We have sorting software that works and three pilot customers who are waiting for a machine to run it. They make sponges, caps and other small loose parts, and people pick out the bad ones by hand. I need an enclosed optical belt sorter. Operators tip in a 25-litre bag at once, over an edge no higher than 1300 mm, and walk away. Parts are 6 to 30 mm and up to 50 g, and a belt may have 5 kg on it. The software is tuned for parts passing at 30 m/min and needs 200 ms from picture to decision. Up to a tenth of a bag can be bad, and those must not overflow unnoticed. Good parts drop into the customers' cartons, 600 x 400 and 200 high, which stand on open floor. Someone looks the good parts over first, so keep 400 mm of them in plain view, at 10 m/min at most.

The halls are dusty. There is 220 V single phase, 800 W at most, and air at 6 bar. The machine has to roll through a 1 m doorway and stay under 300 kg. Operators stand and use a touch screen and keyboard from either long side, with the screen's centre between 1.3 and 1.6 m. Conveyor guarding follows EN 619, opening a door onto the sorting area stops the machine, and mains parts stay behind a key.

We'll build about 30 a year and will still be changing details after the pilots. Aim for a build cost of €15,000 with labour, and at most €3,000 of one-off tooling. A sheet-metal and machine shop with two fitters builds them. It has no foundry, and we can't pay for moulds.

**Design reasoning**

## What the numbers ask for

30 m/min is 0.5 m/s. In 200 ms a part moves 100 mm, so the cameras must look at least that far ahead of the point of rejection. With 24 lanes and a part every 40 mm, 24 × 500 / 40 = 300 parts pass each second. If a tenth are bad, that is 30 rejects a second.

The load cases are 5 kg on either belt, a full hopper, and a hand on the keyboard (40 N) at the end of whatever carries the screen.

## Choices that set the layout

| Question | Chosen | Alternative | Why it loses |
|---|---|---|---|
| Removing rejects | air jets, 24 lanes | picking robot | 30 picks a second |
| | | 24 flaps | each must swing out and back within 80 ms |
| Getting good parts out | second, slow belt | 45° chute | from the splitter at x = 394, z = 564 it is down to z = 245 at x = 75, still inside the cabinet |
| Frame | slotted aluminium profile | welded steel tube | needs a fixture and paint, and new holes for every pilot change |
| Screen | swing arm | fixed on the cabinet | serves one side only |

x runs from the outlet end of the cabinet toward the hopper; z is height above the floor. The hopper sits over the far end. A vibrating tray feeds the inspection belt (rollers at x = 460 and 1160). The discharge belt lies lower, from x = -440 to 360. Controls go under a closed deck, away from spilt parts.

## Spreading a bag into one layer

The hopper holds about 22 litres in its funnel and 12 in its throat. Its rim is at 1156 mm. A slide sets the outlet from 1 to 75 mm above the tray.

The bought vibrator moves ±0.75 mm at 50 Hz, 14° upward: 0.00075 × 314² = 74 m/s², of which 18 m/s² is vertical. With the base held still, that exceeds gravity, so parts hop forward. Four soft rubber mounts keep most of the shaking out of the deck, but on them the base recoils and takes nearly half of the stroke. That leaves at most 0.54 × 18 = 9.7 m/s² upward, less than gravity, so parts would no longer hop: the base needs added weight, and then the feed has to be tested. A box beam stiffens the 580 mm wide tray. Its first natural frequency is estimated near 150 Hz and has to be tested.

## Seeing, deciding, blowing

Two cameras look down 132 mm ahead of the idler's axis and take a picture every 40 mm of belt. A part at the near edge of a picture still has 112 mm to go: 225 ms, before its fall to the jets.

Ninety-six 1 mm jets at 6.25 mm pitch blow back under the idler, four to a valve. A good part falls 133 mm to the splitter's height in 0.165 s and travels 82 mm, landing 16 mm past the ridge. At 27 m/min only 8 mm remain, so the plates have slots to reset ridge and jets for another speed. Flat parts fall shorter, as they cling to the roller at first (0.5² / 0.0268 = 9.3 m/s², below gravity), so the ridge must be set with real parts.

The air gallery is 11.8 mm wide and 708 mm long. That is 30 diameters from each end, far deeper than an ordinary drill goes, so the bar is sawn from an extrusion with the gallery in it. Its die is where tooling money goes.

## Belts and drives

Both conveyors share 50 mm crowned rollers, 6002 bearings and a 1:1 toothed belt. With 5 kg plus the upper run of belt, at a friction of 0.4, the pull is about 25 N, or 0.6 N m at the roller. The discharge gearmotor gives 6 N m at 64 rpm; the inspection servo gives 3 N m at 191 rpm. Counting half the belt's thickness, that is 10.4 and 31 m/min, so 10 and 30 m/min need settings of 61 and 184 rpm. The servo's encoder times cameras and valves.

At the outlet an upright baffle stands 4.5 mm under the belt. Inside, a folded guard stands 4.2 mm under the belt's middle at the drive roller, and just under 4.7 mm under its edges, where the crown falls away. The gap must stay within 5 mm, and a floor 0.5 mm lower would leave just over that at the edges. This height leaves the 3 mm ribs 1.2 mm, and the belt's lower run sags, so their clearance must be checked with the belt tensioned.

## Frame and swing arm

The 30 pieces of 40 mm profile total 22 m at 1.9 kg/m, or 42 kg. A middle side rail takes about 300 N over 887 mm: 0.6 mm of sag.

Counting 14 kg of arm and console at the far end, plus 40 N, gives 177 N × 0.74 m = 131 N m at the base swivel. Its two bushes are 20.5 mm apart, so each takes 6.4 kN, or 13 MPa on 40 × 12 mm, which is light for a PTFE-lined bush. Both elbows are one design, milled from solid, because a casting would need a pattern.

The console's tilt joint clamps two friction washers with 2.7 kN, for about 14 N m. About 8 kg of case and screen, taken 190 mm above the axis, needs 7.5 N m at 30°; the keyboard in front relieves it.

## How the shop makes it

| Pieces | Material | Process | What it asks of the shape |
|---|---|---|---|
| Rails, posts, conveyor rails | 6063-T6 | sawn, drilled in a jig | square ends, few hole patterns |
| Nozzle bar | 6063-T6 | extruded, sawn, milled | gallery along the section |
| Doors, lids, roof, console case | DC01 | laser, folded, powder coated | flanges for stiffness; magnetic catches need steel |
| Hopper, tray, beds, chutes, hood, bin | 304 | laser, folded, welded where needed | bare surfaces that parts can rub |
| Deck, hopper collar, brackets | 5052 | laser, some folded | flat outlines |
| Motor and bearing plates | 6061-T6 | laser, then bored | bearing seats machined |
| Elbows | 6061-T6 | milled | one design at both ends |
| Spindles, tilt brackets | S235 | turned; laser and folded | the tilt base's pivot is drilled after folding |
| Windows | polycarbonate | routed | flat panes |

Motors, valves, cameras, controls, hinges, castors and gas springs are bought.

## Leads and air

Leads rise from the bay through two membrane grommets in the deck. Console power, stop circuit and network run through the hollow spindles and arm tube. Air passes a regulator and a 2 litre receiver, then a 12 mm tube to each end of the nozzle bar.

## Assembly and service

Frame and deck come first, then castors, camera bridge and bin shelf. Conveyors are built on the bench and slid in. Feeder, collar, hopper, control plate and ejector follow, then roof with its stop button, arm and console, and last the lids, doors, panels and slot covers.

For a new belt the inspection conveyor comes out as a unit. Four rests and two stops bring it back to its place. That costs the customer more time than a belt changed in place.

## Check against the brief

- **25-litre bag, edge below 1300 mm:** met; 34 litres, 1156 mm.
- **Parts of 6 to 30 mm and 50 g:** to be tested, above all the largest light ones. Long pieces are not sorted.
- **5 kg on a belt:** met by the drives, 0.6 N m needed against 3 and 6.
- **30 m/min and 200 ms:** met; 225 ms at the worst edge of a picture.
- **Rejects:** met; a sensor trips at about 3.1 litres if they lie level, against 2.5 from one bag. The bin is shallow and its grip is 110 mm inside the frame's face, so it takes a reach.
- **Cartons:** met; the outlet is 244 mm above the floor and measures 153 × 530 mm.
- **400 mm in view, 10 m/min:** met; about 440 mm of level belt outside the cabinet, speed set by an inverter, which must be limited to 61 rpm at the roller.
- **Screen:** met; centre at 1442 to 1455 mm over its tilt, and the arm swings to both sides. The keys lie at about 1320 mm, above a standing elbow, so brackets that carry the keyboard lower have to be worked out.
- **1 m doorway:** met; 909 mm over the lids' finger lips and the castors turned outward and the arm over the outlet.
- **Under 300 kg:** estimated at 216 kg; to be weighed. Even 15 % more fits.
- **220 V, 800 W:** the main consumers add up to 467 W (60 + 200 + 40 + 45 + 40 + 72 + 10); losses to be measured.
- **6 bar air:** met for pressure; regulated to 5 bar. Each open valve draws about 220 l/min of free air, so the flow in the halls has to be asked for.
- **Dust:** to be tested. A brush wipes the inspection belt, but lenses and lamps are bare and need cleaning; a cover glass or a cleaning interval is still to be settled.
- **EN 619 and door stops:** guarding not yet met, the rest to be assessed. Process doors and lids have safety contacts, and both discharge rollers are guarded. But the belt leaves under the end door through an opening 173 mm high, and the inspection idler is 460 mm behind it, within an arm's reach: an inner guard or a longer tunnel has to be designed. A collar closes the roof round the hopper to about 5 mm from its walls; without it, gaps of about 80 mm beside the hopper's legs, and others under its rim on the two sides without legs, would let a hand in. There are stop buttons on console, loading end and outlet. People look parts over at the outlet beside a running belt, and the console's button swings away with its arm, so the third is fixed in the middle of the roof's edge above the end door, 1091 mm above the floor and about 350 mm in from either side of the conveyor.
- **Mains behind a key:** met for the switchgear, since the lock holds both lower doors; the two motors and the feeder stand outside the bay as closed units, and the buyer has still to answer whether that will do.
- **30 a year, €15,000 and €3,000 tooling:** not costed; parts, labour and the die have to be priced before release. Profile, folded sheet, shared conveyor parts, milled elbows and bought controls serve it.

design.py (build123d, millimetres) builds the pieces and their assembly, and ends with product, the parts list, where each made piece names the folder of its shop programs. Its other words: bodies: what moves as one, the first standing still; joins: how the copies of a body hold; joints: a tree, each at 0 in the pose drawn; stops: copies that meet at the end of a range; loops: pins that close a linkage; couples: gears, screws, belts and cables; cables: drawn only; order: each copy with the way it comes from, and how far; show: about six seconds of the product at work; carries: the load of its use; yearly: how many are made in a year; spec: the ratings, loads, sizes and flows of such a product; drives: what moves each axis; tools: tool points with their payload. Part 1 of 5:

FILE: design.py
"""Enclosed optical sorting machine: hopper, vibrating tray, inspection belt, air ejector and ribbed discharge belt
in a cabinet of slotted profile, with a console on a swing arm. x runs from the end door toward the hopper."""
import math
from contextlib import contextmanager

from build123d import *


# Frame
LENGTH, HALF = 1550, 435  # cabinet length, half its width
CASTOR_H, CASTOR_IN, CASTOR_TRAIL, WHEEL_D = 78, 50, 42, 50
FOOT_T, FOOT_SIZE = 12, 110
BASE, TOP = CASTOR_H + FOOT_T, 1075
P, POST = 40, 80  # profile 40 with slot 8; rounded corner post
SLOT_40 = [(4.1, 0), (4.1, 4.5), (10.2, 4.5), (10.2, 8.1), (6.1, 12.2)]  # half widths and depths
SLOT_30 = [(4.1, 0), (4.1, 2.2), (8.3, 2.2), (8.3, 5.2), (4.5, 9)]
LIP_40, LIP_30, CORE = SLOT_40[1][1], SLOT_30[1][1], 6.8
POST_SLOT = POST - P / 2
POST_CORES = [(POST_SLOT, P / 2), (P / 2, POST_SLOT)]
Z_BASE, Z_MID, Z_TOP = BASE + P / 2, 560, TOP - P / 2
Y_RAIL, Y_IN, Y_POST = HALF - P / 2, HALF - P, HALF - POST
X_MID, X_STAND, STAND_H = 563, 308, 340
DECK_RAILS = (X_MID, 970, 1400)
ROOF_RAILS = (108, 636, 1122)
ANCHOR_D, ANCHOR_IN = 12, 18
LOWER_H, UPPER_H = Z_MID - Z_BASE - P, Z_TOP - Z_MID - P
DECK_T, DECK_PLAY, DECK_LAP, DECK_SCREW_Y = 5, 0.5, 9, 280  # its gap to end rail and posts, its lap on the side rails
Z_DECK = Z_MID + P / 2 + DECK_T

# Doors, lids and panels
SKIN, GAP, DOOR_DEPTH = 1.2, 2, 20
HINGE_W, HINGE_L, HINGE_T, HINGE_HOLE, HINGE_PITCH, KNUCKLE = 64, 50, 6.5, P / 2 + GAP / 2, 30, 12
UPPER_HINGES, LOWER_HINGES = (655, 960), (192, 478)
Z_UPPER, Z_LOWER = (Z_MID + Z_TOP) / 2, (Z_BASE + Z_MID) / 2
END_DOOR = (2 * (Y_POST - GAP), 443)
Z_END_DOOR = TOP - P - GAP - END_DOOR[1] / 2
SIDE_DOOR = (X_MID - P / 2 - POST - 2 * GAP, UPPER_H - 2 * GAP)
UPPER_DOOR, LOWER_DOOR = (440, UPPER_H - 2 * GAP), (440, LOWER_H - 2 * GAP)
END_WINDOW, LID_WINDOW = (420, 300, 45), (500, 320, 8)  # width, height, corner radius
PANE_T, PANE_LAP, PANE_STUD, PANE_HOLE = 4, 25, 10, 7
LID_STUD_BAYS, PANE_FRAME_T = (4, 3), 2
PULL, PULL_CUT, PULL_IN = (48, 116), (36, 102), 48
LOCK, LOCK_PLATE, LOCK_RIM, LOCK_PIVOT, LEVER, LEVER_PIN, LEVER_LIFT = (30, 134), 4, 11, 40, (17.6, 96, 9), 9, 35  # swing-handle lock
LOCK_CUT, LOCK_STUDS, CAM, CAM_SQUARE, MULLION, MULLION_T, REBATE = (22, 102), [(0, -59), (0, 59)], (45, 20, 3), 8, (44, 16), 2, 15
CAM_GRIP = P + MULLION_T + 0.2
VENT, VENT_CUT, VENT_AT = 136, 124, (726, 245)
SWITCH, SWITCH_CUT, SWITCH_AT = 74, 68, (1378, 416)
ROOF_T, ROOF_END, Z_ROOF = 2, 130, 1109
LID, LID_DEPTH, LID_X, LID_HINGE = (2 * HALF, 503), Z_ROOF - TOP - GAP, (383, 889), 209
CATCH_EAR, CATCH_PITCH, LUG_T, LID_GUSSET, LID_LIP = 2.5, 26, 3, (80, 2), 22
STAY_FOOT, STAY_HEAD, STAY_OUT, STAY_EYE, LID_OPEN = (-345, 935), (6, 1090), 12, 10, 85  # gas spring pins (y, z)
STAY_FACE, STAY_T, STAY_RIM, STAY_SCREWS = 43, 4, 13, (0, 74)  # the bracket's face from its rail's slot
STAY_GRIP = STAY_OUT + STAY_EYE / 2 + 0.5
LID_PIVOT = (-HALF - HINGE_T, TOP + GAP / 2)
STAY_SHUT = math.dist(STAY_FOOT, STAY_HEAD)
STAY_OPEN = ((Vector(STAY_HEAD) - Vector(LID_PIVOT)).rotate(Axis.Z, LID_OPEN) + Vector(LID_PIVOT) - Vector(STAY_FOOT)).length
PANEL_T, ALU_T, PANEL_LAP = 1, 1.5, 12  # fixed panels of steel and of aluminium, and how far they reach past the slots
UPPER_PANEL_SCREWS = [(x, z) for x in (POST_SLOT, X_MID, LENGTH - POST_SLOT) for z in (610, 1010)]
LOWER_PANEL_SCREWS = [(x, z) for x in (X_MID, LENGTH - POST_SLOT) for z in (160, 510)]
END_PANEL_SCREWS = [(y, z) for y in (POST_SLOT - HALF, HALF - POST_SLOT) for z in (160, 610, 1010)]
PARTITION_SCREWS = [(y, z) for y in (-340, 340) for z in (Z_BASE, Z_MID)]
FLOOR_SCREWS = [(x, y) for x in (620, 1000, 1380) for y in (-Y_RAIL, Y_RAIL)]

# Conveyors: each is laid out from its idler's axis
INOX = 1.5
OUT_IDLER, OUT_RUN = (-440, 0, 390), 800
SCAN_IDLER, SCAN_RUN = (460, 0, 670), 700
RAIL_W, RAIL_H, RAIL_SLOT, RAIL_NOSE, RAIL_SHORT = 30, 60, 15, 60, 35
SIDE_PLAY = 1  # between the posts and what slides in between them; slots and shims take it up
RAIL_OUT = Y_POST - SIDE_PLAY
RAIL_IN, RAIL_Y = RAIL_OUT - RAIL_W, RAIL_OUT - RAIL_W / 2
REST_D, REST_L = 16, 22
ROLLER_D, ROLLER_WALL, ROLLER_HALF, ROLLER_SEAT = 50, 3, 309, 44.5
CROWN, CROWN_L = 0.5, 60  # more than the tube bows under a belt stretched by 0.25 %
PLUG_L, PLUG_RIM, PRESS = 20, 2, 0.06
BEARING_BORE, BEARING_D, BEARING_W, BEARING_BACK, PLATE_SEAT = 15, 32, 9, 28, 9.2  # 6002-2RS
SEAT_D = BEARING_D - 0.02  # N7
SHAFT_SEAT, AXLE_SEAT, FREE_SEAT = BEARING_BORE + 0.01, BEARING_BORE - 0.02, BEARING_D + 0.02  # tight where the load turns, sliding where it stands
SHAFT_D, HUB_BORE, AXLE_D, AXLE_END = 18, 17, 25, 12
TAKE_UP, SLACK = 16, 7  # the idler's whole travel, and how much of it slackens the belt
PLUG_FACE = ROLLER_HALF + PLUG_RIM
BELT_W, BELT_T, RIBS, RIB_W, RIB_H, RIB_L = 606, 1.8, 17, 5, 3, 584
TIE, TIE_IN, TIE_BACK, BED_SCREWS = (10, 40), 70, 110, (-220, 220)
PLATE_T, PLATE_TAIL, PLATE_SCREWS = 12, 95, [(-80, RAIL_SLOT), (-50, -RAIL_SLOT), (-80, -RAIL_SLOT), (-50, RAIL_SLOT)]
PULLEY_Y, PULLEY_L, PULLEY_BORE, TEETH, TOOTH_PITCH, MOTOR_OFF = RAIL_IN + 1.5, 28, 14, 30, 5, 150  # HTD 5M
KEY_W, KEY_L, KEY_DEPTH, KEY_Y = 5, 22, 3, PULLEY_Y + 12  # DIN 6885
GEAR_DROP, GEAR_BOLTS, SERVO_BOLTS, SERVO_PILOT, MOTOR_SLIDE = 18, 104, 70, 50, 3  # shaft offset, bolt circles, pilot, take-up
SERVO_SCREWS = [(i * SERVO_BOLTS / 2, j * SERVO_BOLTS / 2) for i, j in ((1, 0), (0, 1), (-1, 0), (0, -1))]  # clear of pulley and belt
COVER_W, COVER_POSTS, COVER_POST_L, COVER_GAP = 59, (52, 98), 33, 3.5
NIP_EARS, NIP_SCREWS, NIP_DROP, NIP_HIGH = (-160, -55), (-145, -70), 1, 58  # from the drive roller's axis
END_PLATE_T = 5
GUARD_Y, GUARD_LIP = 298, 20
OUT_GUARD, SCAN_GUARD = (880, 120, 335, 2), (740, 40, 300, INOX)  # length, height, outer screws from the middle, thickness
GUARD_START = 5 - RAIL_NOSE
GUSSET, GUSSET_T = 40, 4
HOOD_X, HOOD_TOP, HOOD_WAIST, HOOD_BOTTOM, HOOD_LIP = -650, 532, 335, 245, 25
SPOUT_X = -495
APRON_H, BAFFLE_GAP = 62, 5 - CROWN  # where the apron turns upright, and its gap to the belt's middle

# Hopper and feeder
HOPPER_X, HOPPER_TOP, HOPPER_RIM, HOPPER_LIP = 1350, 1156, 18, 16
MOUTH = (182, 327)  # half sizes
THROAT, THROAT_TOP, THROAT_END, OUTLET_TOP = (40, 270), 990, 717, 790
LEG_X, LEG_FOOT, LEG_HEAD, LEG_TOP, LEG_SCREW = 1305, 230, 172, 1120, 60
COLLAR_X, COLLAR_HOLE, COLLAR_SCREWS = ROOF_RAILS[2] + P / 2, (242, 612), [(LENGTH - P / 2, y) for y in (-250, 250)]  # from the last roof rail's face to the end rail
GATE, GATE_DOWN, GATE_SCREWS = (500, 182), 75, (-170, 0, 170)
SLIDE_RANGE, SLIDE_OPEN = (1, 75), 25  # the metering slide's edge over the tray's floor
SLIDE_H, SLIDE_EAR, SLIDE_STUD = 90, (40, 170), (200, 870)
TRAY_X, TRAY_W, TRAY_Z, TRAY_H = (1120, 1450), 580, 712, 45
FEEDER_X, FEEDER_FEET, FEEDER_THROW, FEEDER_LEAN, LEAF_L = 1350, (170, 100), 0.75, 14, 70
BUFFER_D, BUFFER_H = 20, 20  # the feeder's soft rubber mounts
SADDLE_T, SADDLE_W, SADDLE_L, SADDLE_SCREWS, SADDLE_DROP = 2, 80, 200, (-70, 70), 16
BEAM_X, BEAM_H = (1196, 1246), 32  # the tray's cross beam
FEEDER_H = TRAY_Z - SADDLE_T - Z_DECK - BUFFER_H

# Vision and ejector
X_BRIDGE, BRIDGE_H, X_DECK_POST, DECK_POST_H = 630, 400, 1060, 120
Z_BEAM = Z_DECK + BRIDGE_H - P / 2
CAMERA_Y, CAMERA_UP, CAMERA_PITCH, CAMERA_SLOTS, BRACKET_T = (-150, 150), 36, 20, 50, 3
LAMP_X, LAMP_Z, LAMP_TILT, LAMP_SCREWS = (510, 675), 830, 32, (820, 880)
LAMP_HALF = RAIL_OUT - BRACKET_T
SHROUD_X, SHROUD_Z, SHROUD_SCREWS = 460, (780, 940), [(476, 820), (476, 880)]
BAR, BAR_AT, BAR_TILT, BAR_SLIDE = (25, 40), (342, 649), 15, 10  # the jets blow under the idler
GALLERY_D, GALLERY_DOWN, JET_UP = 11.8, 10, 12
CHANNELS, CHANNEL_PITCH, CHANNEL_W, CHANNEL_DEPTH = 24, 25, 4, 3  # one valve to each
JETS, JET_D, JET_L, JET_FEED = 4, 1, 4, 3  # of each channel
JET_PITCH = CHANNEL_PITCH / JETS
VALVE_Y, VALVE_SCREWS, BAR_SCREW = (-200, 0, 200), [(-75, 2), (75, 2)], 6
TANK_D, TANK_L, TANK_DROP, TANK_SCREW, TANK_INLET, TANK_PORT = 100, 300, 67, 186, 100, 20  # air receiver
BRUSH_Z, BRUSH_BACK = 616, (3, 20)
G14, G14_PITCH = 13.157, 1.337  # G1/4 air ports
EJECTOR_T, EJECTOR_SCREW_X, FITTING_L = 4, 425, 24
BIN_EYE, BIN_EYE_BACK = 50, 12  # the beam that tells that the bin is full or missing, over the shelf; its sensor behind the bin
FLARE = (16, 35)  # length and angle of the lips that lead the bin in
RIDGE, CHUTE_END, CHUTE_BACK = (394, 564), (285, 455), (440, 538)
CHUTE_SCREWS = [(398, 546), (417, 535)]
BIN, BIN_T, BIN_X, SHELF_Z, SHELF_SCREWS = (106, 610, 82), 1, 486, 450, (-250, 0, 250)

# Electrical bay
BAY_Y, BAY_X, BAY_Z, BAY_T, BAY_FLANGE = -150, (X_MID + P / 2 + PANEL_T, 1462), (140, Z_MID - P / 2), 1.5, 30
BAY_SCREW_Y, BAY_SIDE_SCREWS = BAY_Y + 18, (180, 330)
DIN_L, DIN_RAILS, DIN_SCREW = 480, [(880, 440), (1190, 230)], 230  # EN 60715 35 x 7.5
DUCT, DUCT_AT, DUCT_SCREW = (780, 40, 60), (1050, 335), 370
BOARD, BOARD_HOLES, BOARD_X, BOARD_Z, STANDOFF = (100, 70, 1.6), (90, 60), (1185, 1295, 1405), 440, 8
BOARD_PLUGS = {"supply": (22, -27), "inputs": (1.25, -27), "valves": (0, 27)}
SERVO_DRIVE_AT, SERVO_DRIVE_SCREW, EARTH_AT = (880, 228), 72, (1440, 280)
DOOR_EARTH, PANEL_EARTH_Z = (-170, -40), 300
FAN_CLAMP, CLIP_UP = (640, 225), 12
DOOR_CLIP_Z, POST_CLIP_Z = 260, 390  # the mains conduit's clips
GROMMET_HOLE, LEAD_RING = 50, 16
DECK_GROMMETS, PARTITION_GROMMET = [(800, -290), (1250, -290)], (218, 222)
END_STOP, END_GLAND, END_VENT, END_GROMMET, AIR_Y, AIR_SCREW = (-250, 900), (-280, 200), (220, 430), (250, 612), 60, 30

# Swing arm and console
ARM_X, ARM_REACH, ARM_ANGLE, ARM_RANGE = (P / 2 + ROOF_RAILS[0]) / 2, 740, 148, (90, 270)
ARM_FOOT, ARM_BOLTS = (116, 90, 15), (ROOF_RAILS[0] - P / 2, 62)
BARREL, JOURNAL, BUSH_D, CABLE_BORE, SPIGOT = 80, 40, 44, 30, 45
BASE_COLLAR, HEAD_COLLAR, RING_H = 15, 22, 14
BUSH_L, BUSH_W, JOURNAL_L, JOURNAL_PLAY, SHIM_T, END_PLAY = 47, 12, 54, 0.05, 1, 0.6  # the bushes take the arm's moment before the circlip touches
ELBOW_L, ELBOW_W, ELBOW_H, ELBOW_CREST, ELBOW_SLOPE, CHAMBER = 112, 54, 86, 36, 18, 64
TUBE, TUBE_R, TUBE_WALL, TUBE_Z, SOCKET, SOCKET_PLAY = (40, 60), 8, 4, 40, 44, 0.4
WAY_D, WAY_Z, TUBE_SCREWS, FRICTION_Z = 20, 58, (80, 100), (RING_H + BUSH_L) / 2
FACET, FACET_DEPTH, FACET_R = [(104, 76), (104, 34), (34, 76)], 1.5, 3.5
CAP_T, CAP_SCREW = 2, 36
STOP_R, STOP_D, STOP_L, STOP_DEPTH, THRUST_Z = 30.5, 10, 28, 7, RING_H - 3
CONSOLE_YAW, CONSOLE_SWING, TILT, TILT_SWING = -2, 135, 20, 10
TILT_W, TILT_T, TILT_Z, TILT_BOLTS, TILT_STOP, YOKE_T, WASHER_T, SPRING_H = 88, 5, 21, (32, 42), 20, 3, 1.5, 2.46
YOKE_W, YOKE_BOLTS = TILT_W + 2 * (WASHER_T + YOKE_T), (66, 36)
STIFFENER, STIFFENER_T, CASE_HOLE = (340, 25), 3, 34
CASE_W, CASE_Y, CASE_Z, CASE_T, CASE_LIP = 392, (-30, 60), (21, 349), 1.5, 22
BACK_SCREWS = [(x, z) for x in (-184, 184) for z in (70, 320)]
BEZEL, SCREEN, PC_AT, PC_CUT, PC_STUDS = (362, 282), (270, 208), (12, 191), (322, 250), (300, 266)
HANDLE_Y, HANDLE_Z, HANDLE_L, HANDLE_OUT, HANDLE_D, HANDLE_R = -20, 185, 112, 24, 10, 12
SIDE_SCREWS, CONSOLE_STOP = [(-9, 41), (44, 41)], (35, 200)
KEYS_X, KEYS_Y, KEYS_Z, KEY_TRAY, KEY_SCREWS, KEY_ARM_T = 22, -96, 44, (390, 150), (316, 90), 3
KEY_LEAD = (-9, 52)  # where the keyboard's lead leaves the tray

X, Y, Z = Vector(1, 0, 0), Vector(0, 1, 0), Vector(0, 0, 1)
CUT = Mode.SUBTRACT
PITCH = {3: 0.5, 4: 0.7, 5: 0.8, 6: 1, 8: 1.25, 12: 1.75, G14: G14_PITCH}
TAP_DRILL = {3: 2.5, 5: 4.2, 6: 5, 8: CORE, 12: 10.2, G14: GALLERY_D}


# ---------------------------------------------------------------- features that many pieces share

def corners(across, along, centre=(0, 0)):
    return [(centre[0] + i * across / 2, centre[1] + j * along / 2) for i in (-1, 1) for j in (-1, 1)]


def bolt_circle(d, centre=(0, 0)):
    return corners(d / math.sqrt(2), d / math.sqrt(2), centre)


def outline(points, radius=0):
    """A polygon as a sketch, its corners rounded."""
    with BuildSketch() as sketch:
        with BuildLine():
            Polyline(*points, close=True)
        make_face()
        if radius:
            fillet(sketch.vertices(), radius)
    return sketch.sketch


def oblong(x0, x1, y0, y1):
    return [(x0, y0), (x1, y0), (x1, y1), (x0, y1)]


def centred(w, h, at=(0, 0)):
    return oblong(at[0] - w / 2, at[0] + w / 2, at[1] - h / 2, at[1] + h / 2)


def wall(plane, points, t, radius=0, mode=Mode.ADD):
    """An outline on a plane, extruded by t."""
    extrude(plane * outline(points, radius), amount=t, dir=plane.z_dir, mode=mode)


def pad(w, h, z0, z1, radius=0, at=(0, 0), mode=Mode.ADD):
    wall(Plane.XY.offset(z0), centred(w, h, at), z1 - z0, radius, mode)


def rod(d, start, way, length, mode=Mode.ADD):
    with BuildSketch(Plane(Vector(start), z_dir=way)) as sketch:
        Circle(d / 2)
    extrude(sketch.sketch, amount=length, dir=way, mode=mode)


def hexagon(flats, z0, z1, mode=Mode.ADD):
    with BuildSketch(Plane.XY.offset(z0)) as sketch:
        RegularPolygon(flats / 2, 6, major_radius=False)
    extrude(sketch.sketch, amount=z1 - z0, mode=mode)


def turned(points, mode=Mode.ADD):
    """A profile of (diameter, z) revolved about z."""
    revolve(Plane.XZ * outline([(d / 2, z) for d, z in points]), Axis.Z, mode=mode)


def pierce(plane, points, d, reach, slot=0, angle=0):
    """Holes, or slots that are so much longer, cut to both sides of a plane."""
    with BuildSketch(plane) as sketch:
        with Locations(*points):
            SlotOverall(d + slot, d, rotation=angle) if slot else Circle(d / 2)
    extrude(sketch.sketch, amount=reach, both=True, mode=CUT)


def arc_slot(plane, radius, start, sweep, width, reach):
    with BuildSketch(plane) as sketch:
        SlotArc(Edge.make_circle(radius, start_angle=start, end_angle=start + sweep), width)
    extrude(sketch.sketch, amount=reach, both=True, mode=CUT)


def hole(at, along, d, depth, **more):
    return dict(at=tuple(Vector(at)), along=tuple(along), d=d, depth=depth, **more)


def tapped(at, along, size, thread, depth):
    return hole(at, along, TAP_DRILL[size], depth, tap=size, tap_depth=thread)


def drill(holes):
    """Drilled holes with their points; threads plain, at the major diameter."""
    for h in holes:
        r, deep = h.get("ream", h["d"]) / 2, h["depth"]
        mouth = [(r, 0)]
        if "tap" in h:
            mouth = [(h["tap"] / 2, 0), (h["tap"] / 2, h["tap_depth"]), (r, h["tap_depth"])]
        if "countersink" in h:
            mouth = [(h["countersink"] / 2, 0), (r, h["countersink"] / 2 - r)]
        half = Plane.XZ * outline([(0, 0), *mouth, (r, deep), (0, deep + 0.6 * r)])
        revolve(Plane(h["at"], z_dir=h["along"]) * half, Axis(h["at"], h["along"]), mode=CUT)


def fold(plane, a, b, angle, t, r=0):
    """A bend on the edge a-b of the sheet that lies on plane, right of a-b; positive toward the plane's z.
    Gives the plane of the next wall: origin amid the edge, x along it, y outward."""
    r = r or t
    a, b = plane.from_local_coords(a), plane.from_local_coords(b)
    edge = Plane((a + b) / 2, b - a, plane.z_dir)
    lift = r + t if angle > 0 else -r
    section = edge * (Plane.XZ * outline(centred((b - a).length, t, (0, t / 2))))
    revolve(section, Axis(edge.origin + edge.z_dir * lift, edge.x_dir * math.copysign(1, angle)), abs(angle))
    return Plane(edge.location * Pos(0, 0, lift) * Rot(angle, 0, 0) * Pos(0, 0, -lift))


def flange(plane, a, b, height, t, angle=90):
    """A square flange, height over the outside, with an inside radius of one thickness."""
    face = fold(plane, a, b, angle, t)
    wall(face, oblong(-math.dist(a, b) / 2, math.dist(a, b) / 2, 0, height - 2 * t), t)
    return face


def pan(w, h, depth, t, plane=Plane.XY):
    """A sheet with all four edges folded up, w x h x depth outside. Gives the flanges at -x, +y, +x and -y."""
    rim = centred(w - 4 * t, h - 4 * t)
    wall(plane, rim, t)
    return [flange(plane, rim[-k], rim[-k - 1], depth, t) for k in range(4)]


def folded(plane, points, widths, t, r=0):
    """A strip bent along the corner points of a section, its metal on their left; one width, or one at each point."""
    r, points = r or t, [Vector(p) for p in points]
    widths = widths if isinstance(widths, list) else [widths] * len(points)
    runs = [b - a for a, b in zip(points, points[1:])]
    turns = [0, *(math.degrees(math.atan2(a.cross(b).Z, a.dot(b))) for a, b in zip(runs, runs[1:])), 0]
    backs = [(r + t * (turn > 0)) * math.tan(math.radians(abs(turn) / 2)) for turn in turns]
    spans = [(backs[k], run.length - backs[k + 1]) for k, run in enumerate(runs)]
    halves = [[(widths[k] + (widths[k + 1] - widths[k]) * s / run.length) / 2 for s in spans[k]] for k, run in enumerate(runs)]
    faces = []
    for k, run in enumerate(runs):
        (s0, s1), (w0, w1) = spans[k], halves[k]
        faces.append(Plane(plane.from_local_coords(points[k]), plane.z_dir, plane.y_dir * run.X - plane.x_dir * run.Y))
        wall(faces[k], [(-w0, s0), (w0, s0), (w1, s1), (-w1, s1)], t)
        if turns[k + 1]:
            w = min(w1, halves[k + 1][0])
            fold(faces[k], (-w, s1), (w, s1), turns[k + 1], t, r)
    return faces


def groove(slot, at, heading):
    """The corners of a T-slot in a face that an anticlockwise outline follows along heading (degrees)."""
    points = [(-w, d) for w, d in slot] + slot[::-1]
    return [tuple(Vector(at) + Vector(p).rotate(Axis.Z, heading))[:2] for p in points]


def extrusion(section, length):
    """A profile from its outline, voids and core holes."""
    points, voids, cores = section
    with BuildSketch() as sketch:
        add(outline(points))
        for void in voids:
            add(outline(void), mode=CUT)
        with Locations(*cores):
            Circle(CORE / 2, mode=CUT)
    extrude(sketch.sketch, amount=length, dir=Z)


def section_40():
    side = [(1 - P / 2, -P / 2), *groove(SLOT_40, (0, -P / 2), 0), (P / 2 - 1, -P / 2)]
    points = [tuple(Vector(p).rotate(Axis.Z, turn))[:2] for turn in (0, 90, 180, 270) for p in side]
    return points, [centred(6.4, 6.4, at) for at in corners(30, 30)], [(0, 0)]


def section_3060():
    w, h, s = RAIL_W / 2, RAIL_H / 2, RAIL_SLOT
    half = [(1 - w, -h), *groove(SLOT_30, (0, -h), 0), (w - 1, -h), (w, 1 - h), *groove(SLOT_30, (w, -s), 90), *groove(SLOT_30, (w, s), 90), (w, h - 1)]
    void = [(13, -4.7), (13, 4.7), (8.5, 4.7), (4.2, 9)]
    return half + [(-x, -y) for x, y in half], [void + [(-x, -y) for x, y in void]], [(0, -s), (0, s)]


def section_post():
    """The corner post's two slotted wings; its round back spans the first and last corner."""
    s, m = POST_SLOT, P / 2
    points = [(P, 0), *groove(SLOT_40, (s, 0), 0), (POST, 0), *groove(SLOT_40, (POST, m), 90), (POST, P), *groove(SLOT_40, (s, P), 180), (P + 2, P),
              (P, P + 2), *groove(SLOT_40, (P, s), 90), (P, POST), *groove(SLOT_40, (m, POST), 180), (0, POST), *groove(SLOT_40, (0, s), 270), (0, P)]
    wing = [[(42, 2.5), (47.5, 2.5), (47.5, 9), (52.5, 14), (52.5, 26), (47.5, 31), (47.5, 37.5), (42, 37.5)], centred(6, 6, (75, 5)), centred(6, 6, (75, 35))]
    return points, wing + [[(y, x) for x, y in void[::-1]] for void in wing], POST_CORES


POST_WALL = 2.5
COVER_HALF = [(4, 0), (4, -LIP_40), (4.5, -LIP_40), (3.8, -6.5), (3, -6.5), (3, -1)]
COVER_SECTION = COVER_HALF + [(-x, y) for x, y in COVER_HALF[::-1]]


# ---------------------------------------------------------------- frame

def anchor_holes(length, ends=2):
    return [hole((P / 2, 0, z), -X, ANCHOR_D, 30) for z in (ANCHOR_IN, length - ANCHOR_IN)[:ends]]


def core_threads(cores):
    return [tapped((*core, 0), Z, 8, 20, 25) for core in cores]


MEMBERS = {  # length and holes of each piece of profile 40
    "Side rail": (LENGTH - 2 * POST, anchor_holes(LENGTH - 2 * POST)),
    "End rail": (2 * Y_POST, anchor_holes(2 * Y_POST)),
    "Cross rail": (2 * Y_IN, anchor_holes(2 * Y_IN)),
    "Lower post": (LOWER_H, anchor_holes(LOWER_H)),
    "Upper post": (UPPER_H, anchor_holes(UPPER_H)),
    "Stand post": (STAND_H, anchor_holes(STAND_H, 1)),
    "Bridge post": (BRIDGE_H, core_threads([(0, 0)])),
    "Deck post": (DECK_POST_H, core_threads([(0, 0)])),
}


def make_member(name):
    length, holes = MEMBERS[name]
    with BuildPart() as member:
        extrusion(section_40(), length)
        drill(holes)
    return member.part


def make_corner_post():
    with BuildPart() as post:
        extrusion(section_post(), TOP - BASE)
        for radius, mode in ((P, Mode.ADD), (P - POST_WALL, CUT)):
            with BuildSketch():
                with Locations((P, P)):
                    Circle(radius)
                Rectangle(P, P, align=Align.MIN, mode=Mode.INTERSECT)
            extrude(amount=TOP - BASE, mode=mode)
        drill(core_threads(POST_CORES))
    return post.part


FOOT_HOLES = [*(hole((*core, 0), Z, 9, FOOT_T + 1, countersink=18) for core in POST_CORES), tapped((CASTOR_IN, CASTOR_IN, 0), Z, 12, FOOT_T + 4, FOOT_T + 8)]


def make_foot_plate():
    with BuildPart() as plate:
        with BuildSketch() as plan:
            Polygon((0, 0), (FOOT_SIZE, 0), (FOOT_SIZE, POST_SLOT), (POST_SLOT, FOOT_SIZE), (0, FOOT_SIZE), align=None)
            fillet(plan.vertices().sort_by_distance((0, 0, 0))[0], P)
        extrude(amount=FOOT_T)
        drill(FOOT_HOLES)
    return plate.part


def make_slot_cover(length):
    with BuildPart() as cover:
        wall(Plane.XY, COVER_SECTION, length)
    return cover.part


DECK_SCREWS = [(x, y) for x in DECK_RAILS for y in (-DECK_SCREW_Y, DECK_SCREW_Y)]
DECK_POSTS = [(x, side * (Y_POST + P / 2)) for x in (X_BRIDGE, X_DECK_POST) for side in (-1, 1)]
BUFFERS = corners(*FEEDER_FEET, (FEEDER_X, 0))


def make_deck():
    """The roof of the electrical bay: it laps the side rails and reaches the end rail."""
    inner, outer, first, last = Y_IN - DECK_PLAY, Y_IN + DECK_LAP, X_MID + P / 2 + GAP, LENGTH - POST - GAP
    side = [(X_MID - P / 2 + GAP, inner), (first, inner), (first, outer), (last, outer), (last, inner), (LENGTH - P - DECK_PLAY, inner)]
    with BuildPart() as deck:
        wall(Plane.XY, [(x, -y) for x, y in side] + side[::-1], DECK_T, 4)
        pierce(Plane.XY, DECK_SCREWS + BUFFERS, 7, DECK_T)
        pierce(Plane.XY, DECK_POSTS, 9, DECK_T)
        pierce(Plane.XY, DECK_GROMMETS, GROMMET_HOLE, DECK_T)
    return deck.part


# ---------------------------------------------------------------- panels, doors and lids

def make_upper_panel():
    with BuildPart() as panel:
        wall(Plane.XY, oblong(POST_SLOT - PANEL_LAP, LENGTH - POST_SLOT + PANEL_LAP, Z_MID + 1, Z_TOP + PANEL_LAP), ALU_T, 4)
        pierce(Plane.XY, UPPER_PANEL_SCREWS, 6.5, ALU_T)
    return panel.part


def make_lower_panel():
    with BuildPart() as panel:
        wall(Plane.XY, oblong(X_MID - PANEL_LAP, LENGTH - POST_SLOT + PANEL_LAP, Z_BASE - PANEL_LAP, Z_MID - 1), PANEL_T, 4)
        pierce(Plane.XY, LOWER_PANEL_SCREWS, 6.5, PANEL_T)
    return panel.part


AIR_SCREWS = [(AIR_Y + side * AIR_SCREW, Z_MID) for side in (-1, 1)]


def make_end_panel():
    with BuildPart() as panel:
        half = HALF - POST_SLOT + PANEL_LAP
        wall(Plane.XY, oblong(-half, half, Z_BASE - PANEL_LAP, Z_TOP + PANEL_LAP), PANEL_T, 4)
        pierce(Plane.XY, END_PANEL_SCREWS + AIR_SCREWS, 6.5, PANEL_T)
        for at, d in ((END_STOP, 22.3), (END_GLAND, 20.3), (END_GROMMET, GROMMET_HOLE)):
            pierce(Plane.XY, [at], d, PANEL_T)
        pad(VENT_CUT, VENT_CUT, 0, PANEL_T, 1, END_VENT, CUT)
    return panel.part


def make_partition():
    with BuildPart() as panel:
        wall(Plane.XY, oblong(1 - Y_IN, Y_IN - 1, Z_BASE - PANEL_LAP, Z_MID + PANEL_LAP), PANEL_T, 4)
        pierce(Plane.XY, PARTITION_SCREWS + [(BAY_SCREW_Y, z) for z in BAY_SIDE_SCREWS], 6.5, PANEL_T)
        pierce(Plane.XY, [PARTITION_GROMMET], GROMMET_HOLE, PANEL_T)
    return panel.part


def make_floor_panel():
    with BuildPart() as panel:
        half, notch = Y_RAIL + PANEL_LAP, FOOT_SIZE + GAP
        side = [(X_MID - PANEL_LAP, half), (LENGTH - notch, half), (LENGTH - notch, HALF - notch), (LENGTH - 8, HALF - notch)]
        wall(Plane.XY, [(x, -y) for x, y in side] + side[::-1], ALU_T, 2)
        pierce(Plane.XY, FLOOR_SCREWS, 6.5, ALU_T)
    return panel.part


def door_leaf(size, hinges):
    """A door about its middle: face on z = 0, flanges inward, hinge edge at -x, holes for clinch nuts."""
    flanges = pan(*size, DOOR_DEPTH, SKIN)
    pierce(Plane.XY, [(P / 2 - size[0] / 2, y + side * HINGE_PITCH / 2) for y in hinges for side in (-1, 1)], 6.4, SKIN)
    return flanges


def pull_at(size):
    return size[0] / 2 - PULL_IN, 0


def pane_studs(window):
    """At the corners of the upright pane, and all round a lid's."""
    (w, h), (n, m) = (side + 2 * PANE_STUD for side in window[:2]), LID_STUD_BAYS if window == LID_WINDOW else (1, 1)
    return [(w * (i / n - 0.5), h * (j / m - 0.5)) for i in range(n + 1) for j in range(m + 1) if i in (0, n) or j in (0, m)]


END_HINGE_Y = [z - Z_END_DOOR for z in UPPER_HINGES]
UPPER_HINGE_Y = [z - Z_UPPER for z in UPPER_HINGES]
LOWER_HINGE_Y = [z - Z_LOWER for z in LOWER_HINGES]
X_LEFT, X_RIGHT = X_MID + P / 2 + GAP + UPPER_DOOR[0] / 2, LENGTH - POST - GAP - UPPER_DOOR[0] / 2
DOOR_VENT = (VENT_AT[0] - X_LEFT, Z_LOWER - VENT_AT[1])
DOOR_SWITCH = (X_RIGHT - SWITCH_AT[0], SWITCH_AT[1] - Z_LOWER)
X_SEAM = (X_LEFT + X_RIGHT) / 2


def make_end_door():
    with BuildPart() as door:
        door_leaf(END_DOOR, END_HINGE_Y)
        pad(*END_WINDOW[:2], 0, SKIN, END_WINDOW[2], mode=CUT)
        pad(*PULL_CUT, 0, SKIN, 3, pull_at(END_DOOR), CUT)
    return door.part


def make_side_door(size=SIDE_DOOR):
    with BuildPart() as door:
        door_leaf(size, UPPER_HINGE_Y)
        pad(*PULL_CUT, 0, SKIN, 3, pull_at(size), CUT)
    return door.part


def make_upper_door():
    return make_side_door(UPPER_DOOR)


def make_vent_door():
    half, root = LOWER_DOOR[1] / 2 - 2 * SKIN, DOOR_DEPTH - 3 * SKIN + 0.5
    with BuildPart() as door:
        edge = door_leaf(LOWER_DOOR, LOWER_HINGE_Y)[2]
        wall(edge, oblong(-half, half, 0, root), SKIN)
        flange(edge, (-half, root), (half, root), REBATE + SKIN, SKIN, -90)  # the locked switch door shuts over this rebate
        pad(VENT_CUT, VENT_CUT, 0, SKIN, 1, DOOR_VENT, CUT)
    return door.part


def make_switch_door():
    with BuildPart() as door:
        door_leaf(LOWER_DOOR, LOWER_HINGE_Y)
        pad(SWITCH_CUT, SWITCH_CUT, 0, SKIN, 1, DOOR_SWITCH, CUT)
        pad(*LOCK_CUT, 0, SKIN, 3, pull_at(LOWER_DOOR), CUT)
        pierce(Plane(pull_at(LOWER_DOOR)), LOCK_STUDS, 4.5, SKIN)
    return door.part


def make_mullion():
    """It stands behind the seam of the lower doors, and the lock's cam catches behind it."""
    half, deep = MULLION[0] / 2, MULLION[1]
    with BuildPart() as mullion:
        folded(Plane.XY.offset(Z_LOWER), [(-half, deep), (-half, 0), (half, 0)], Z_MID - Z_BASE + 2 * PANEL_LAP, MULLION_T)
        pierce(Plane.XZ, [(0, Z_BASE), (0, Z_MID)], 6, MULLION_T)
    return mullion.part


def make_lid():
    with BuildPart() as lid:
        edge, half, root = pan(*LID, LID_DEPTH, SKIN)[2], LID[1] / 2 - 2 * SKIN, LID_DEPTH - 4 * SKIN
        wall(edge, oblong(-half, half, root, LID_DEPTH), SKIN, mode=CUT)
        flange(edge, (-half, root), (half, root), LID_LIP, SKIN, -90)  # a lip for the fingers, outside the rail
        pad(*LID_WINDOW[:2], 0, SKIN, LID_WINDOW[2], mode=CUT)
        pierce(Plane.XY, pane_studs(LID_WINDOW), 4, SKIN)
        holes = [(i * LID_HINGE + j * HINGE_PITCH / 2, LID_DEPTH - P / 2) for i in (-1, 1) for j in (-1, 1)]
        pierce(Plane.YZ.offset(-HALF), holes, 6.4, SKIN)
    return lid.part


def make_lid_gusset():
    """It ties the hinge flange to the side flange, against the gas spring's thrust."""
    leg, t = LID_GUSSET
    with BuildPart() as gusset:
        wall(Plane.XY, [(0, 0), (leg, 0), (leg, 8), (8, leg), (0, leg)], t)
    return gusset.part


def pane_outline(window):
    return outline(centred(window[0] + 2 * PANE_LAP, window[1] + 2 * PANE_LAP), 10)


def make_end_window(window=END_WINDOW):
    with BuildPart() as pane:
        extrude(pane_outline(window), amount=PANE_T)
        pierce(Plane.XY, pane_studs(window), PANE_HOLE, PANE_T)
    return pane.part


def make_lid_window():
    return make_end_window(LID_WINDOW)


def make_window_frame():
    """It carries a lid's pane along all four edges."""
    with BuildPart() as frame:
        extrude(pane_outline(LID_WINDOW), amount=PANE_FRAME_T)
        pad(LID_WINDOW[0] + 2 * GAP, LID_WINDOW[1] + 2 * GAP, 0, PANE_FRAME_T, LID_WINDOW[2], mode=CUT)
        pierce(Plane.XY, pane_studs(LID_WINDOW), 5, PANE_FRAME_T)
    return frame.part


def make_stay_bracket():
    """About the gas spring's lower pin. It hangs from a roof rail, so that the spring balances the lid's weight."""
    face, rise, radius = Plane.XY.offset(-STAY_T), TOP - P - STAY_FOOT[1], 1.25 * STAY_T
    root, far = rise - STAY_T - radius, STAY_SCREWS[1] + STAY_RIM
    with BuildPart() as bracket:
        wall(face, [(-STAY_RIM, -STAY_RIM), (STAY_RIM, -STAY_RIM), (far, root - 20), (far, root), (-STAY_RIM, root)], STAY_T)
        foot = fold(face, (-STAY_RIM, root), (far, root), -90, STAY_T, radius)
        wall(foot, oblong(-(far + STAY_RIM) / 2, (far + STAY_RIM) / 2, 0, STAY_FACE + STAY_RIM - STAY_T - radius), STAY_T)
        pierce(Plane.XY, [(0, 0)], 6.4, STAY_T)
        pierce(Plane.XZ.offset(-rise), [(x, -STAY_FACE) for x in STAY_SCREWS], 6.6, STAY_T)
    return bracket.part


def make_stay_lug():
    """About the gas spring's pin, its foot under the lid."""
    rise = Z_ROOF - SKIN - STAY_HEAD[1]
    with BuildPart() as lug:
        folded(Plane.YZ, [(rise, -16), (rise, 0), (-10, 0)], 160, LUG_T)
        pierce(Plane.XY, [(0, 0)], 6.4, LUG_T)
    return lug.part


ROOF_SCREWS = [(y, Z_TOP) for y in (-330, 330)]
ROOF_STOP = (0, (TOP + Z_ROOF - ROOF_T) / 2)  # the outlet's stop button, within reach from both sides


def make_roof_plate():
    with BuildPart() as roof:
        top, root, half = Plane.XY.offset(Z_ROOF - ROOF_T), ROOF_END - 2 * ROOF_T, Y_IN - GAP
        with BuildSketch(top) as plan:
            side = [(0, HALF), (ROOF_END, HALF), (ROOF_END, half + 3), (root - 2, half + 3), (root - 2, half), (root, half)]
            add(outline([(x, -y) for x, y in side] + side[::-1]))
            fillet(plan.vertices().group_by(Axis.X)[0], P)
        extrude(amount=ROOF_T)
        flange(top, (root, half), (root, -half), Z_ROOF - Z_TOP + PANEL_LAP, ROOF_T, -90)
        pierce(top, corners(*ARM_BOLTS, (ARM_X, 0)), 9, ROOF_T)
        pierce(top, [(ARM_X, 0)], SPIGOT, ROOF_T)
        pierce(Plane.YZ.offset(ROOF_END), ROOF_SCREWS, 6.5, ROOF_T)
    return roof.part


def make_roof_skirt():
    with BuildPart() as skirt:
        high = Z_ROOF - ROOF_T - TOP
        folded(Plane.XY.offset(TOP + high / 2), [(ROOF_END, HALF), (0, HALF), (0, -HALF), (ROOF_END, -HALF)], high, ROOF_T, P - ROOF_T)
        pierce(Plane.YZ, [ROOF_STOP], 22.3, ROOF_T)
    return skirt.part


def sleeve(outer, bore, length, edge=0.5):
    return [(bore, 0), (outer - 2 * edge, 0), (outer, edge), (outer, length - edge), (outer - 2 * edge, length), (bore, length)]


PROFILES = {  # turned pieces as (diameter, z)
    "Roof spacer": sleeve(24, 9, Z_ROOF - ROOF_T - TOP),
    "Conveyor rest": sleeve(REST_D, 6.5, REST_L),
    "Tilt spacer": sleeve(12, 9, TILT_W - 2 * TILT_T, 0.3),  # faced to suit the folded base
    "Stay bush": [(5.3, 0), (15, 0), *((d, STAY_GRIP - STAY_EYE - 0.7) for d in (15, 8)), (8, STAY_GRIP - 0.3), (7.4, STAY_GRIP), (5.3, STAY_GRIP)],
}


def make_turned(name):
    with BuildPart() as piece:
        turned(PROFILES[name])
    return piece.part


# ---------------------------------------------------------------- conveyors

def tie_places(run):
    return TIE_IN, run - TIE_BACK


def rail_holes(run):
    """The tie screws' heads pass the lips of the outer slots and bear on their floors."""
    seats = [(RAIL_W / 2, y, RAIL_NOSE + x) for x in tie_places(run) for y in (-RAIL_SLOT, RAIL_SLOT)]
    return [*(hole(at, -X, 9, 3) for at in seats), *(hole(at, -X, 5.5, RAIL_W - 6) for at in seats), *core_threads(section_3060()[2])]


AXLE_SLOT = (RAIL_NOSE + SLACK - TAKE_UP / 2, AXLE_END + 0.1)  # its middle from the rail's end, its width


def make_discharge_rail(run=OUT_RUN):
    with BuildPart() as rail:
        extrusion(section_3060(), RAIL_NOSE + run - RAIL_SHORT)
        drill(rail_holes(run))
        pierce(Plane.YZ, [(0, AXLE_SLOT[0])], AXLE_SLOT[1], RAIL_W, TAKE_UP, 90)
    return rail.part


def make_inspection_rail():
    return make_discharge_rail(SCAN_RUN)


TIE_HOLES = [*(tapped((0, end * RAIL_IN, z), -Y * end, 5, 16, 20) for end in (-1, 1) for z in (-RAIL_SLOT, RAIL_SLOT)),
             *(tapped((TIE[0] / 2, y, 0), -X, 5, TIE[0] + 2, TIE[0] + 4) for y in BED_SCREWS)]


def make_cross_tie():
    with BuildPart() as tie:
        Box(TIE[0], 2 * RAIL_IN, TIE[1])
        drill(TIE_HOLES)
    return tie.part


BED_TOP = ROLLER_D / 2 - 0.2


def make_discharge_bed(run=OUT_RUN):
    first, last = tie_places(run)
    with BuildPart() as bed:
        pan(last - first + TIE[0] + 2 * SKIN, BELT_W, 34, SKIN)
        pierce(Plane.YZ, [(y, BED_TOP) for y in BED_SCREWS], 6.5, run)
        for end in (-1, 1):  # the side flanges stop short of the ties
            for side in (-1, 1):
                pad(2 * TIE[0] + 4, 4 * SKIN, 0, 34, at=(end * (last - first + TIE[0]) / 2, side * BELT_W / 2), mode=CUT)
    return bed.part


def make_inspection_bed():
    return make_discharge_bed(SCAN_RUN)


def both_ends(end):
    return [(d, -z) for d, z in end[::-1]] + end


def plug(bore):
    """A roller's end plug from its outer face inward, round the given bore."""
    seat = ROLLER_SEAT + PRESS
    return [*bore, (seat - 2, PLUG_L), (seat, PLUG_L - 1), (seat, PLUG_RIM), (ROLLER_D - 1, PLUG_RIM), (ROLLER_D - 1, 0.5), (ROLLER_D - 2, 0)]


SHOULDER, CLIP_AT, PLATE_IN = PLUG_FACE - BEARING_W, PLUG_FACE + 0.2, RAIL_IN - PLATE_T
HUB_SEAT = [(SHAFT_D, PLUG_FACE - PLUG_L - 1), (HUB_BORE + 0.04, PLUG_FACE - PLUG_L - 1), (HUB_BORE + 0.04, PLATE_IN - 0.3), (HUB_BORE - 0.5, PLATE_IN), (SHAFT_SEAT, PLATE_IN)]
SHORT_END = [*HUB_SEAT, (SHAFT_SEAT, RAIL_IN - 1.5), (BEARING_BORE - 1, RAIL_IN - 1), (0, RAIL_IN - 1)]
PULLEY_END = [*HUB_SEAT, (SHAFT_SEAT, PULLEY_Y - 0.3), (BEARING_BORE - 0.4, PULLEY_Y), (PULLEY_BORE - 0.02, PULLEY_Y), (PULLEY_BORE - 0.02, RAIL_OUT - 1.5),
              (PULLEY_BORE - 1, RAIL_OUT - 1), (0, RAIL_OUT - 1)]
AXLE_TIP = [(AXLE_D, SHOULDER - 5), (SHAFT_D, SHOULDER - 1.5), (SHAFT_D, SHOULDER), (AXLE_SEAT, SHOULDER), (AXLE_SEAT, RAIL_IN - 1), (BEARING_BORE - 1, RAIL_IN - 0.5),
            (AXLE_END - 0.1, RAIL_IN - 0.5), (AXLE_END - 0.1, RAIL_OUT - 1.5), (AXLE_END - 1.1, RAIL_OUT - 1), (0, RAIL_OUT - 1)]
AXLE_GROOVE = (14.3, CLIP_AT, 1.1)  # DIN 471 15 x 1
AXLE_HOLES = [tapped((AXLE_END / 2, 0, end * RAIL_Y), -X, 6, AXLE_END + 2, AXLE_END + 4) for end in (-1, 1)]
TUBE_OUTSIDE = [(ROLLER_D, ROLLER_HALF - CROWN_L), (ROLLER_D - 2 * CROWN, ROLLER_HALF)]
TUBE_INSIDE = [(ROLLER_D - 2 * ROLLER_WALL, ROLLER_HALF - PLUG_L), (ROLLER_SEAT, ROLLER_HALF - PLUG_L), (ROLLER_SEAT, ROLLER_HALF - 0.5), (ROLLER_SEAT + 1, ROLLER_HALF)]
PROFILES["Roller tube"] = both_ends(TUBE_OUTSIDE) + both_ends(TUBE_INSIDE)[::-1]
PROFILES["Idler plug"] = plug([(BEARING_D + 1, 0), (SEAT_D, 0.5), (SEAT_D, BEARING_W), (BEARING_BACK, BEARING_W), (BEARING_BACK, PLUG_L)])
PROFILES["Drive hub"] = plug([(HUB_BORE + 1, 0), (HUB_BORE, 0.5), (HUB_BORE, PLUG_L - 0.5), (HUB_BORE + 1, PLUG_L)])


def clip_groove(d, z, width, outer):
    turned(oblong(d, outer + 1, z, z + width), CUT)


def make_idler_axle():
    with BuildPart() as axle:
        turned(both_ends(AXLE_TIP))
        d, z, width = AXLE_GROOVE
        for start in (z, -z - width):
            clip_groove(d, start, width, BEARING_BORE)
        drill(AXLE_HOLES)
    return axle.part

def make_drive_shaft():
    with BuildPart() as shaft:
        turned([(d, -z) for d, z in SHORT_END[::-1]] + PULLEY_END)
        pierce(Plane.YZ.offset(PULLEY_BORE / 2), [(0, KEY_Y)], KEY_W, KEY_DEPTH, KEY_L - KEY_W, 90)
    return shaft.part


def motor_slots(pilot, bolts, d):
    return [((MOTOR_OFF, 0), pilot), *((at, d) for at in bolts)]


SERVO_FLANK = [(-PLATE_TAIL, 30), (MOTOR_OFF - 45, 30), (MOTOR_OFF - 20, 44), (MOTOR_OFF + 20, 44), (MOTOR_OFF + 46, 18)]
PLATES = {  # about the drive roller, roller side on z = 0, y down: outline, way to the motor (degrees), its slots
    "Bearing plate": (oblong(-PLATE_TAIL, 30, -30, 30), 0, []),
    "Gearmotor plate": ([(-PLATE_TAIL, -30), (30, -30), (50, 100), (50, 218), (-50, 218), (-50, 30), (-PLATE_TAIL, 30)], 90,
                        motor_slots(35, bolt_circle(GEAR_BOLTS, (MOTOR_OFF + GEAR_DROP, 0)), 6.6)),
    "Servo plate": ([(x, -y) for x, y in SERVO_FLANK] + SERVO_FLANK[::-1], 0, motor_slots(SERVO_PILOT + 0.2, [(MOTOR_OFF + x, y) for x, y in SERVO_SCREWS], 5.5)),
}


def toward_motor(name):
    return Plane.XY.rotated((0, 0, PLATES[name][1]))


def plate_blank(name):
    """What the laser cuts: the outline, the bearing's back hole and the slot for the motor's pilot."""
    points, _, slots = PLATES[name]
    with BuildPart() as blank:
        wall(Plane.XY, points, PLATE_T, 5)
        pierce(Plane.XY, [(0, 0)], BEARING_BACK, PLATE_T)
        for at, d in slots[:1]:
            pierce(toward_motor(name), [at], d, PLATE_T, MOTOR_SLIDE)
    return blank.part


def make_plate(name):
    """The drive roller's bearings are tight on its shaft and slide into their plates, whose shoulders locate it."""
    blank, slots = plate_blank(name), PLATES[name][2]
    with BuildPart() as plate:
        add(blank)
        turned([(0, 0), (BEARING_D + 1, 0), (FREE_SEAT, 0.5), (FREE_SEAT, PLATE_SEAT), (0, PLATE_SEAT)], CUT)
        pierce(Plane.XY, PLATE_SCREWS, 6.6, PLATE_T)
        for at, d in slots[1:]:
            pierce(toward_motor(name), [at], d, PLATE_T, MOTOR_SLIDE)
        if slots:
            pierce(toward_motor(name), [(x, 0) for x in COVER_POSTS], 5, PLATE_T)
    return plate.part


def make_drive_cover():
    with BuildPart() as cover:
        pan(MOTOR_OFF + COVER_W, COVER_W, COVER_POST_L + SKIN - COVER_GAP, SKIN)
        pierce(Plane.XY, [(x - MOTOR_OFF / 2, 0) for x in COVER_POSTS], 5.5, SKIN)
    return cover.part


NIP_HOLES = [(x, side * RAIL_Y) for x in NIP_SCREWS for side in (-1, 1)]


def make_nip_guard():
    """Under the rails' faces on z = 0: it closes the ribbed belt's drive roller from below and behind, its lip less than 5 from the belt."""
    side, middle = [(RAIL_OUT - 1, 0), (RAIL_IN, 0), (PLATE_IN + 2, -NIP_DROP)], sum(NIP_EARS) / 2
    back, edges = RAIL_H / 2 - middle, (4, 2 * PLATE_IN)
    with BuildPart() as guard:
        floor = folded(Plane.YZ.offset(middle), side + [(-y, z) for y, z in side[::-1]], NIP_EARS[1] - NIP_EARS[0], ALU_T)[2]
        wall(floor, oblong(0, back, *edges), ALU_T)
        flange(floor, (back, edges[1]), (back, edges[0]), NIP_HIGH, ALU_T, -90)
        pierce(Plane.XY, NIP_HOLES, 7, ALU_T)
    return guard.part


def make_tension_plate():
    with BuildPart() as plate:
        pad(RAIL_W - 4, RAIL_H - 2, 0, END_PLATE_T, 3)
        pierce(Plane.XY, [(0, -RAIL_SLOT), (0, RAIL_SLOT)], 9, END_PLATE_T)
        pierce(Plane.XY, [(0, 0)], 7, END_PLATE_T)
    return plate.part


def guard_sheet(length, height, screw, t):
    """A side guard along x: its foot on z = 0, the belt toward -y."""
    folded(Plane.YZ, [(GUARD_Y + GUARD_LIP, height), (GUARD_Y, height), (GUARD_Y, 0), (RAIL_OUT - 1, 0)], length, t)
    pierce(Plane.XY, [(x, RAIL_Y) for x in (-screw, 0, screw)], 7, t)


def make_discharge_guard():
    with BuildPart() as guard:
        guard_sheet(*OUT_GUARD)
    return guard.part


FEED_EYE_X, EYE_Z, EYE_HOLE = TRAY_X[0] - 8, 14, 12.3  # parts fall through its beam from the tray's lip
EYE_OFF = FEED_EYE_X - SCAN_IDLER[0] - GUARD_START - SCAN_GUARD[0] / 2


def make_inspection_guard():
    with BuildPart() as guard:
        guard_sheet(*SCAN_GUARD)
        pierce(Plane.XZ.offset(-GUARD_Y), [(-EYE_OFF, EYE_Z), (EYE_OFF, EYE_Z)], EYE_HOLE, INOX)  # it fits either rail
    return guard.part


HOOD_BACK = OUT_IDLER[0] - RAIL_NOSE
SPOUT_Y = Y_POST - (HOOD_WAIST - HOOD_BOTTOM)


def make_hood():
    front, edge, top, brow = Plane.YZ.offset(HOOD_X), Y_POST - INOX, HOOD_TOP - 2 * INOX, Y_POST - HOOD_LIP - 2
    side = [(SPOUT_Y + 2, HOOD_BOTTOM - 1), (edge, HOOD_WAIST - 5), (edge, top), (brow + 2, top), (brow + 2, top - 10), (brow, top - 10), (brow, top - 8)]
    half, depth = (top - HOOD_WAIST) / 2, HOOD_BACK - HOOD_X - 4 * INOX
    with BuildPart() as hood:
        wall(front, side + [(-y, z) for y, z in side[::-1]], INOX)
        flange(front, (-brow, top - 8), (brow, top - 8), 10, INOX)
        for way in (-1, 1):
            face = fold(front, *[(way * edge, top), (way * edge, HOOD_WAIST)][::way], 90, INOX)
            wall(face, oblong(-half, half, 0, depth), INOX)
            flange(face, (-half, depth), (half, depth), RAIL_W + INOX, INOX)
            flange(face, *[(-way * half, 0), (-way * half, depth)][::way], HOOD_LIP, INOX)
            pierce(Plane.YZ.offset(HOOD_BACK), [(way * RAIL_Y, OUT_IDLER[2] + z) for z in (-RAIL_SLOT, 0, RAIL_SLOT)], 10, INOX)
    return hood.part


def make_hood_funnel():
    """An apron with a cheek on each side, all at 45 degrees. It ends in a baffle square to the belt, so that no wedge draws a hand in (EN 619)."""
    apron = Plane((SPOUT_X, 0, HOOD_BOTTOM), Y, X - Z)
    valley, wide = APRON_H * math.sqrt(2), RAIL_IN - GAP
    back = INOX / math.sqrt(2)  # the bends begin so far inside the valleys
    side = [(SPOUT_Y - back, 0), (SPOUT_Y + APRON_H - back, valley)]
    with BuildPart() as funnel:
        wall(apron, side + [(-x, y) for x, y in side[::-1]], INOX)
        baffle = fold(apron, (-wide, valley), (wide, valley), -45, INOX)
        wall(baffle, oblong(-wide, wide, 0, OUT_IDLER[2] - ROLLER_D / 2 - BELT_T - BAFFLE_GAP - baffle.origin.Z), INOX)
        for way in (-1, 1):
            cheek = fold(apron, *[(way * x, y) for x, y in side][::-way], -60, INOX)
            half = way * math.dist(*side) / 2
            front = [tuple(cheek.to_local_coords(Vector(HOOD_X + INOX, way * y, z)))[:2] for y, z in ((SPOUT_Y, HOOD_BOTTOM), (Y_POST, HOOD_WAIST))]
            waist = tuple(cheek.to_local_coords(Vector(SPOUT_X + APRON_H, way * Y_POST, HOOD_WAIST)))[:2]
            wall(cheek, [(-half, 0), (half, 0), *front, waist], INOX)
    return funnel.part


# ---------------------------------------------------------------- hopper and feeder

def hopper_sheet(k, lap, end=THROAT_END):
    """One wall from its lip down to the throat, at +x of the hopper's middle; lap: it covers its neighbours' edges."""
    mouth, throat, across, neck = MOUTH[k], THROAT[k], 2 * MOUTH[1 - k], 2 * THROAT[1 - k]
    rim, mitre = mouth + HOPPER_RIM, across + 2 * HOPPER_RIM - 1
    points = [(rim, HOPPER_TOP - HOPPER_LIP), (rim, HOPPER_TOP), (mouth, HOPPER_TOP), (throat, THROAT_TOP), (throat, end)]
    face = folded(Plane.XZ, points, [mitre - 4, mitre - 4, across, neck, neck], INOX)[-1]
    if lap:
        wall(face, oblong(-neck / 2 - INOX, neck / 2 + INOX, 6, THROAT_TOP - THROAT_END), INOX)


HOPPER_SLOPE = Plane((MOUTH[0], 0, HOPPER_TOP), Y, Vector(THROAT_TOP - HOPPER_TOP, 0, MOUTH[0] - THROAT[0]))  # y runs down it


SLIDE_STUDS = [(side * SLIDE_STUD[0], SLIDE_STUD[1]) for side in (-1, 1)]


def make_hopper_wall():
    with BuildPart() as sheet:
        hopper_sheet(0, False, OUTLET_TOP)
        pierce(Plane.YZ.offset(THROAT[0]), SLIDE_STUDS, 5, INOX)
    return sheet.part


def make_hopper_gate_wall():
    with BuildPart() as sheet:
        hopper_sheet(0, False)
        pierce(HOPPER_SLOPE, [(y, GATE_DOWN) for y in GATE_SCREWS], 6.4, 2 * INOX)
    return sheet.part


def make_hopper_side():
    with BuildPart() as sheet:
        hopper_sheet(1, True)
    return sheet.part


def make_hopper_leg():
    """It stands on the top rail and ends in a tab that lies on the hopper's side."""
    up = Vector(MOUTH[1] - THROAT[1], HOPPER_TOP - THROAT_TOP).normalized()
    knee = Vector(THROAT[1], THROAT_TOP) + up * ((LEG_TOP - THROAT_TOP) / up.Y) + Vector(up.Y, -up.X) * INOX
    with BuildPart() as leg:
        folded(Plane.XZ, [knee + up * 14, knee, (Y_IN + 4, TOP), (HALF - 6, TOP)], [LEG_HEAD, LEG_HEAD, LEG_FOOT, LEG_FOOT], INOX)
        pierce(Plane.XY.offset(TOP), [(Y_RAIL, -LEG_SCREW), (Y_RAIL, LEG_SCREW)], 6, INOX, 4)
    return leg.part


def make_hopper_collar():
    """It closes the roof round the hopper, so that no hand reaches in; its notches clear the legs' feet."""
    top, root, half, lap = Plane.XY.offset(TOP), COLLAR_X + 2 * ALU_T, Y_IN - GAP, Y_IN + DECK_LAP
    first, last = LEG_X - LEG_FOOT / 2 - 3, LEG_X + LEG_FOOT / 2 + 3
    side = [(root, half), (root + 2, half), (root + 2, lap), (first, lap), (first, half), (last, half), (last, lap), (LENGTH - P / 2 + PANEL_LAP, lap)]
    with BuildPart() as collar:
        wall(top, [(x, -y) for x, y in side] + side[::-1], ALU_T)
        flange(top, (root, -half), (root, half), ALU_T + P / 2 + PANEL_LAP, ALU_T, -90)
        pad(*COLLAR_HOLE, TOP, TOP + ALU_T, 4, (HOPPER_X, 0), CUT)
        pierce(top, COLLAR_SCREWS, 6.5, ALU_T)
        pierce(Plane.YZ.offset(COLLAR_X), ROOF_SCREWS, 6.5, ALU_T)
    return collar.part


def make_hopper_gate():
    """A choke that takes the heap's weight off the throat."""
    with BuildPart() as gate:
        wall(Plane.XY, oblong(-GATE[0] / 2, GATE[0] / 2, -18, GATE[1] - 18), INOX, 4)
        pierce(Plane.XY, [(y, 6) for y in GATE_SCREWS], 6, INOX, 30, 90)
    return gate.part


def make_metering_slide():
    """From its lower edge, which sets the depth of the layer on the tray or shuts the outlet."""
    half, (y, z), (wide, high) = THROAT[1] + INOX, SLIDE_STUD, SLIDE_EAR
    grip = y - wide / 2 - 3
    side = [(half, 0), (half, SLIDE_H), (y + wide / 2, SLIDE_H), (y + wide / 2, high), (grip + 3, high), (grip + 3, SLIDE_H - 2), (grip, SLIDE_H - 2), (grip, SLIDE_H)]
    with BuildPart() as slide:
        wall(Plane.XY, side + [(-u, v) for u, v in side[::-1]], INOX)
        flange(Plane.XY, (-grip, SLIDE_H), (grip, SLIDE_H), 18, INOX)
        pierce(Plane.XY, [(way * y, z - TRAY_Z - INOX - sum(SLIDE_RANGE) / 2) for way in (-1, 1)], 5.5, INOX, SLIDE_RANGE[1] - SLIDE_RANGE[0] - 0.5, 90)
    return slide.part
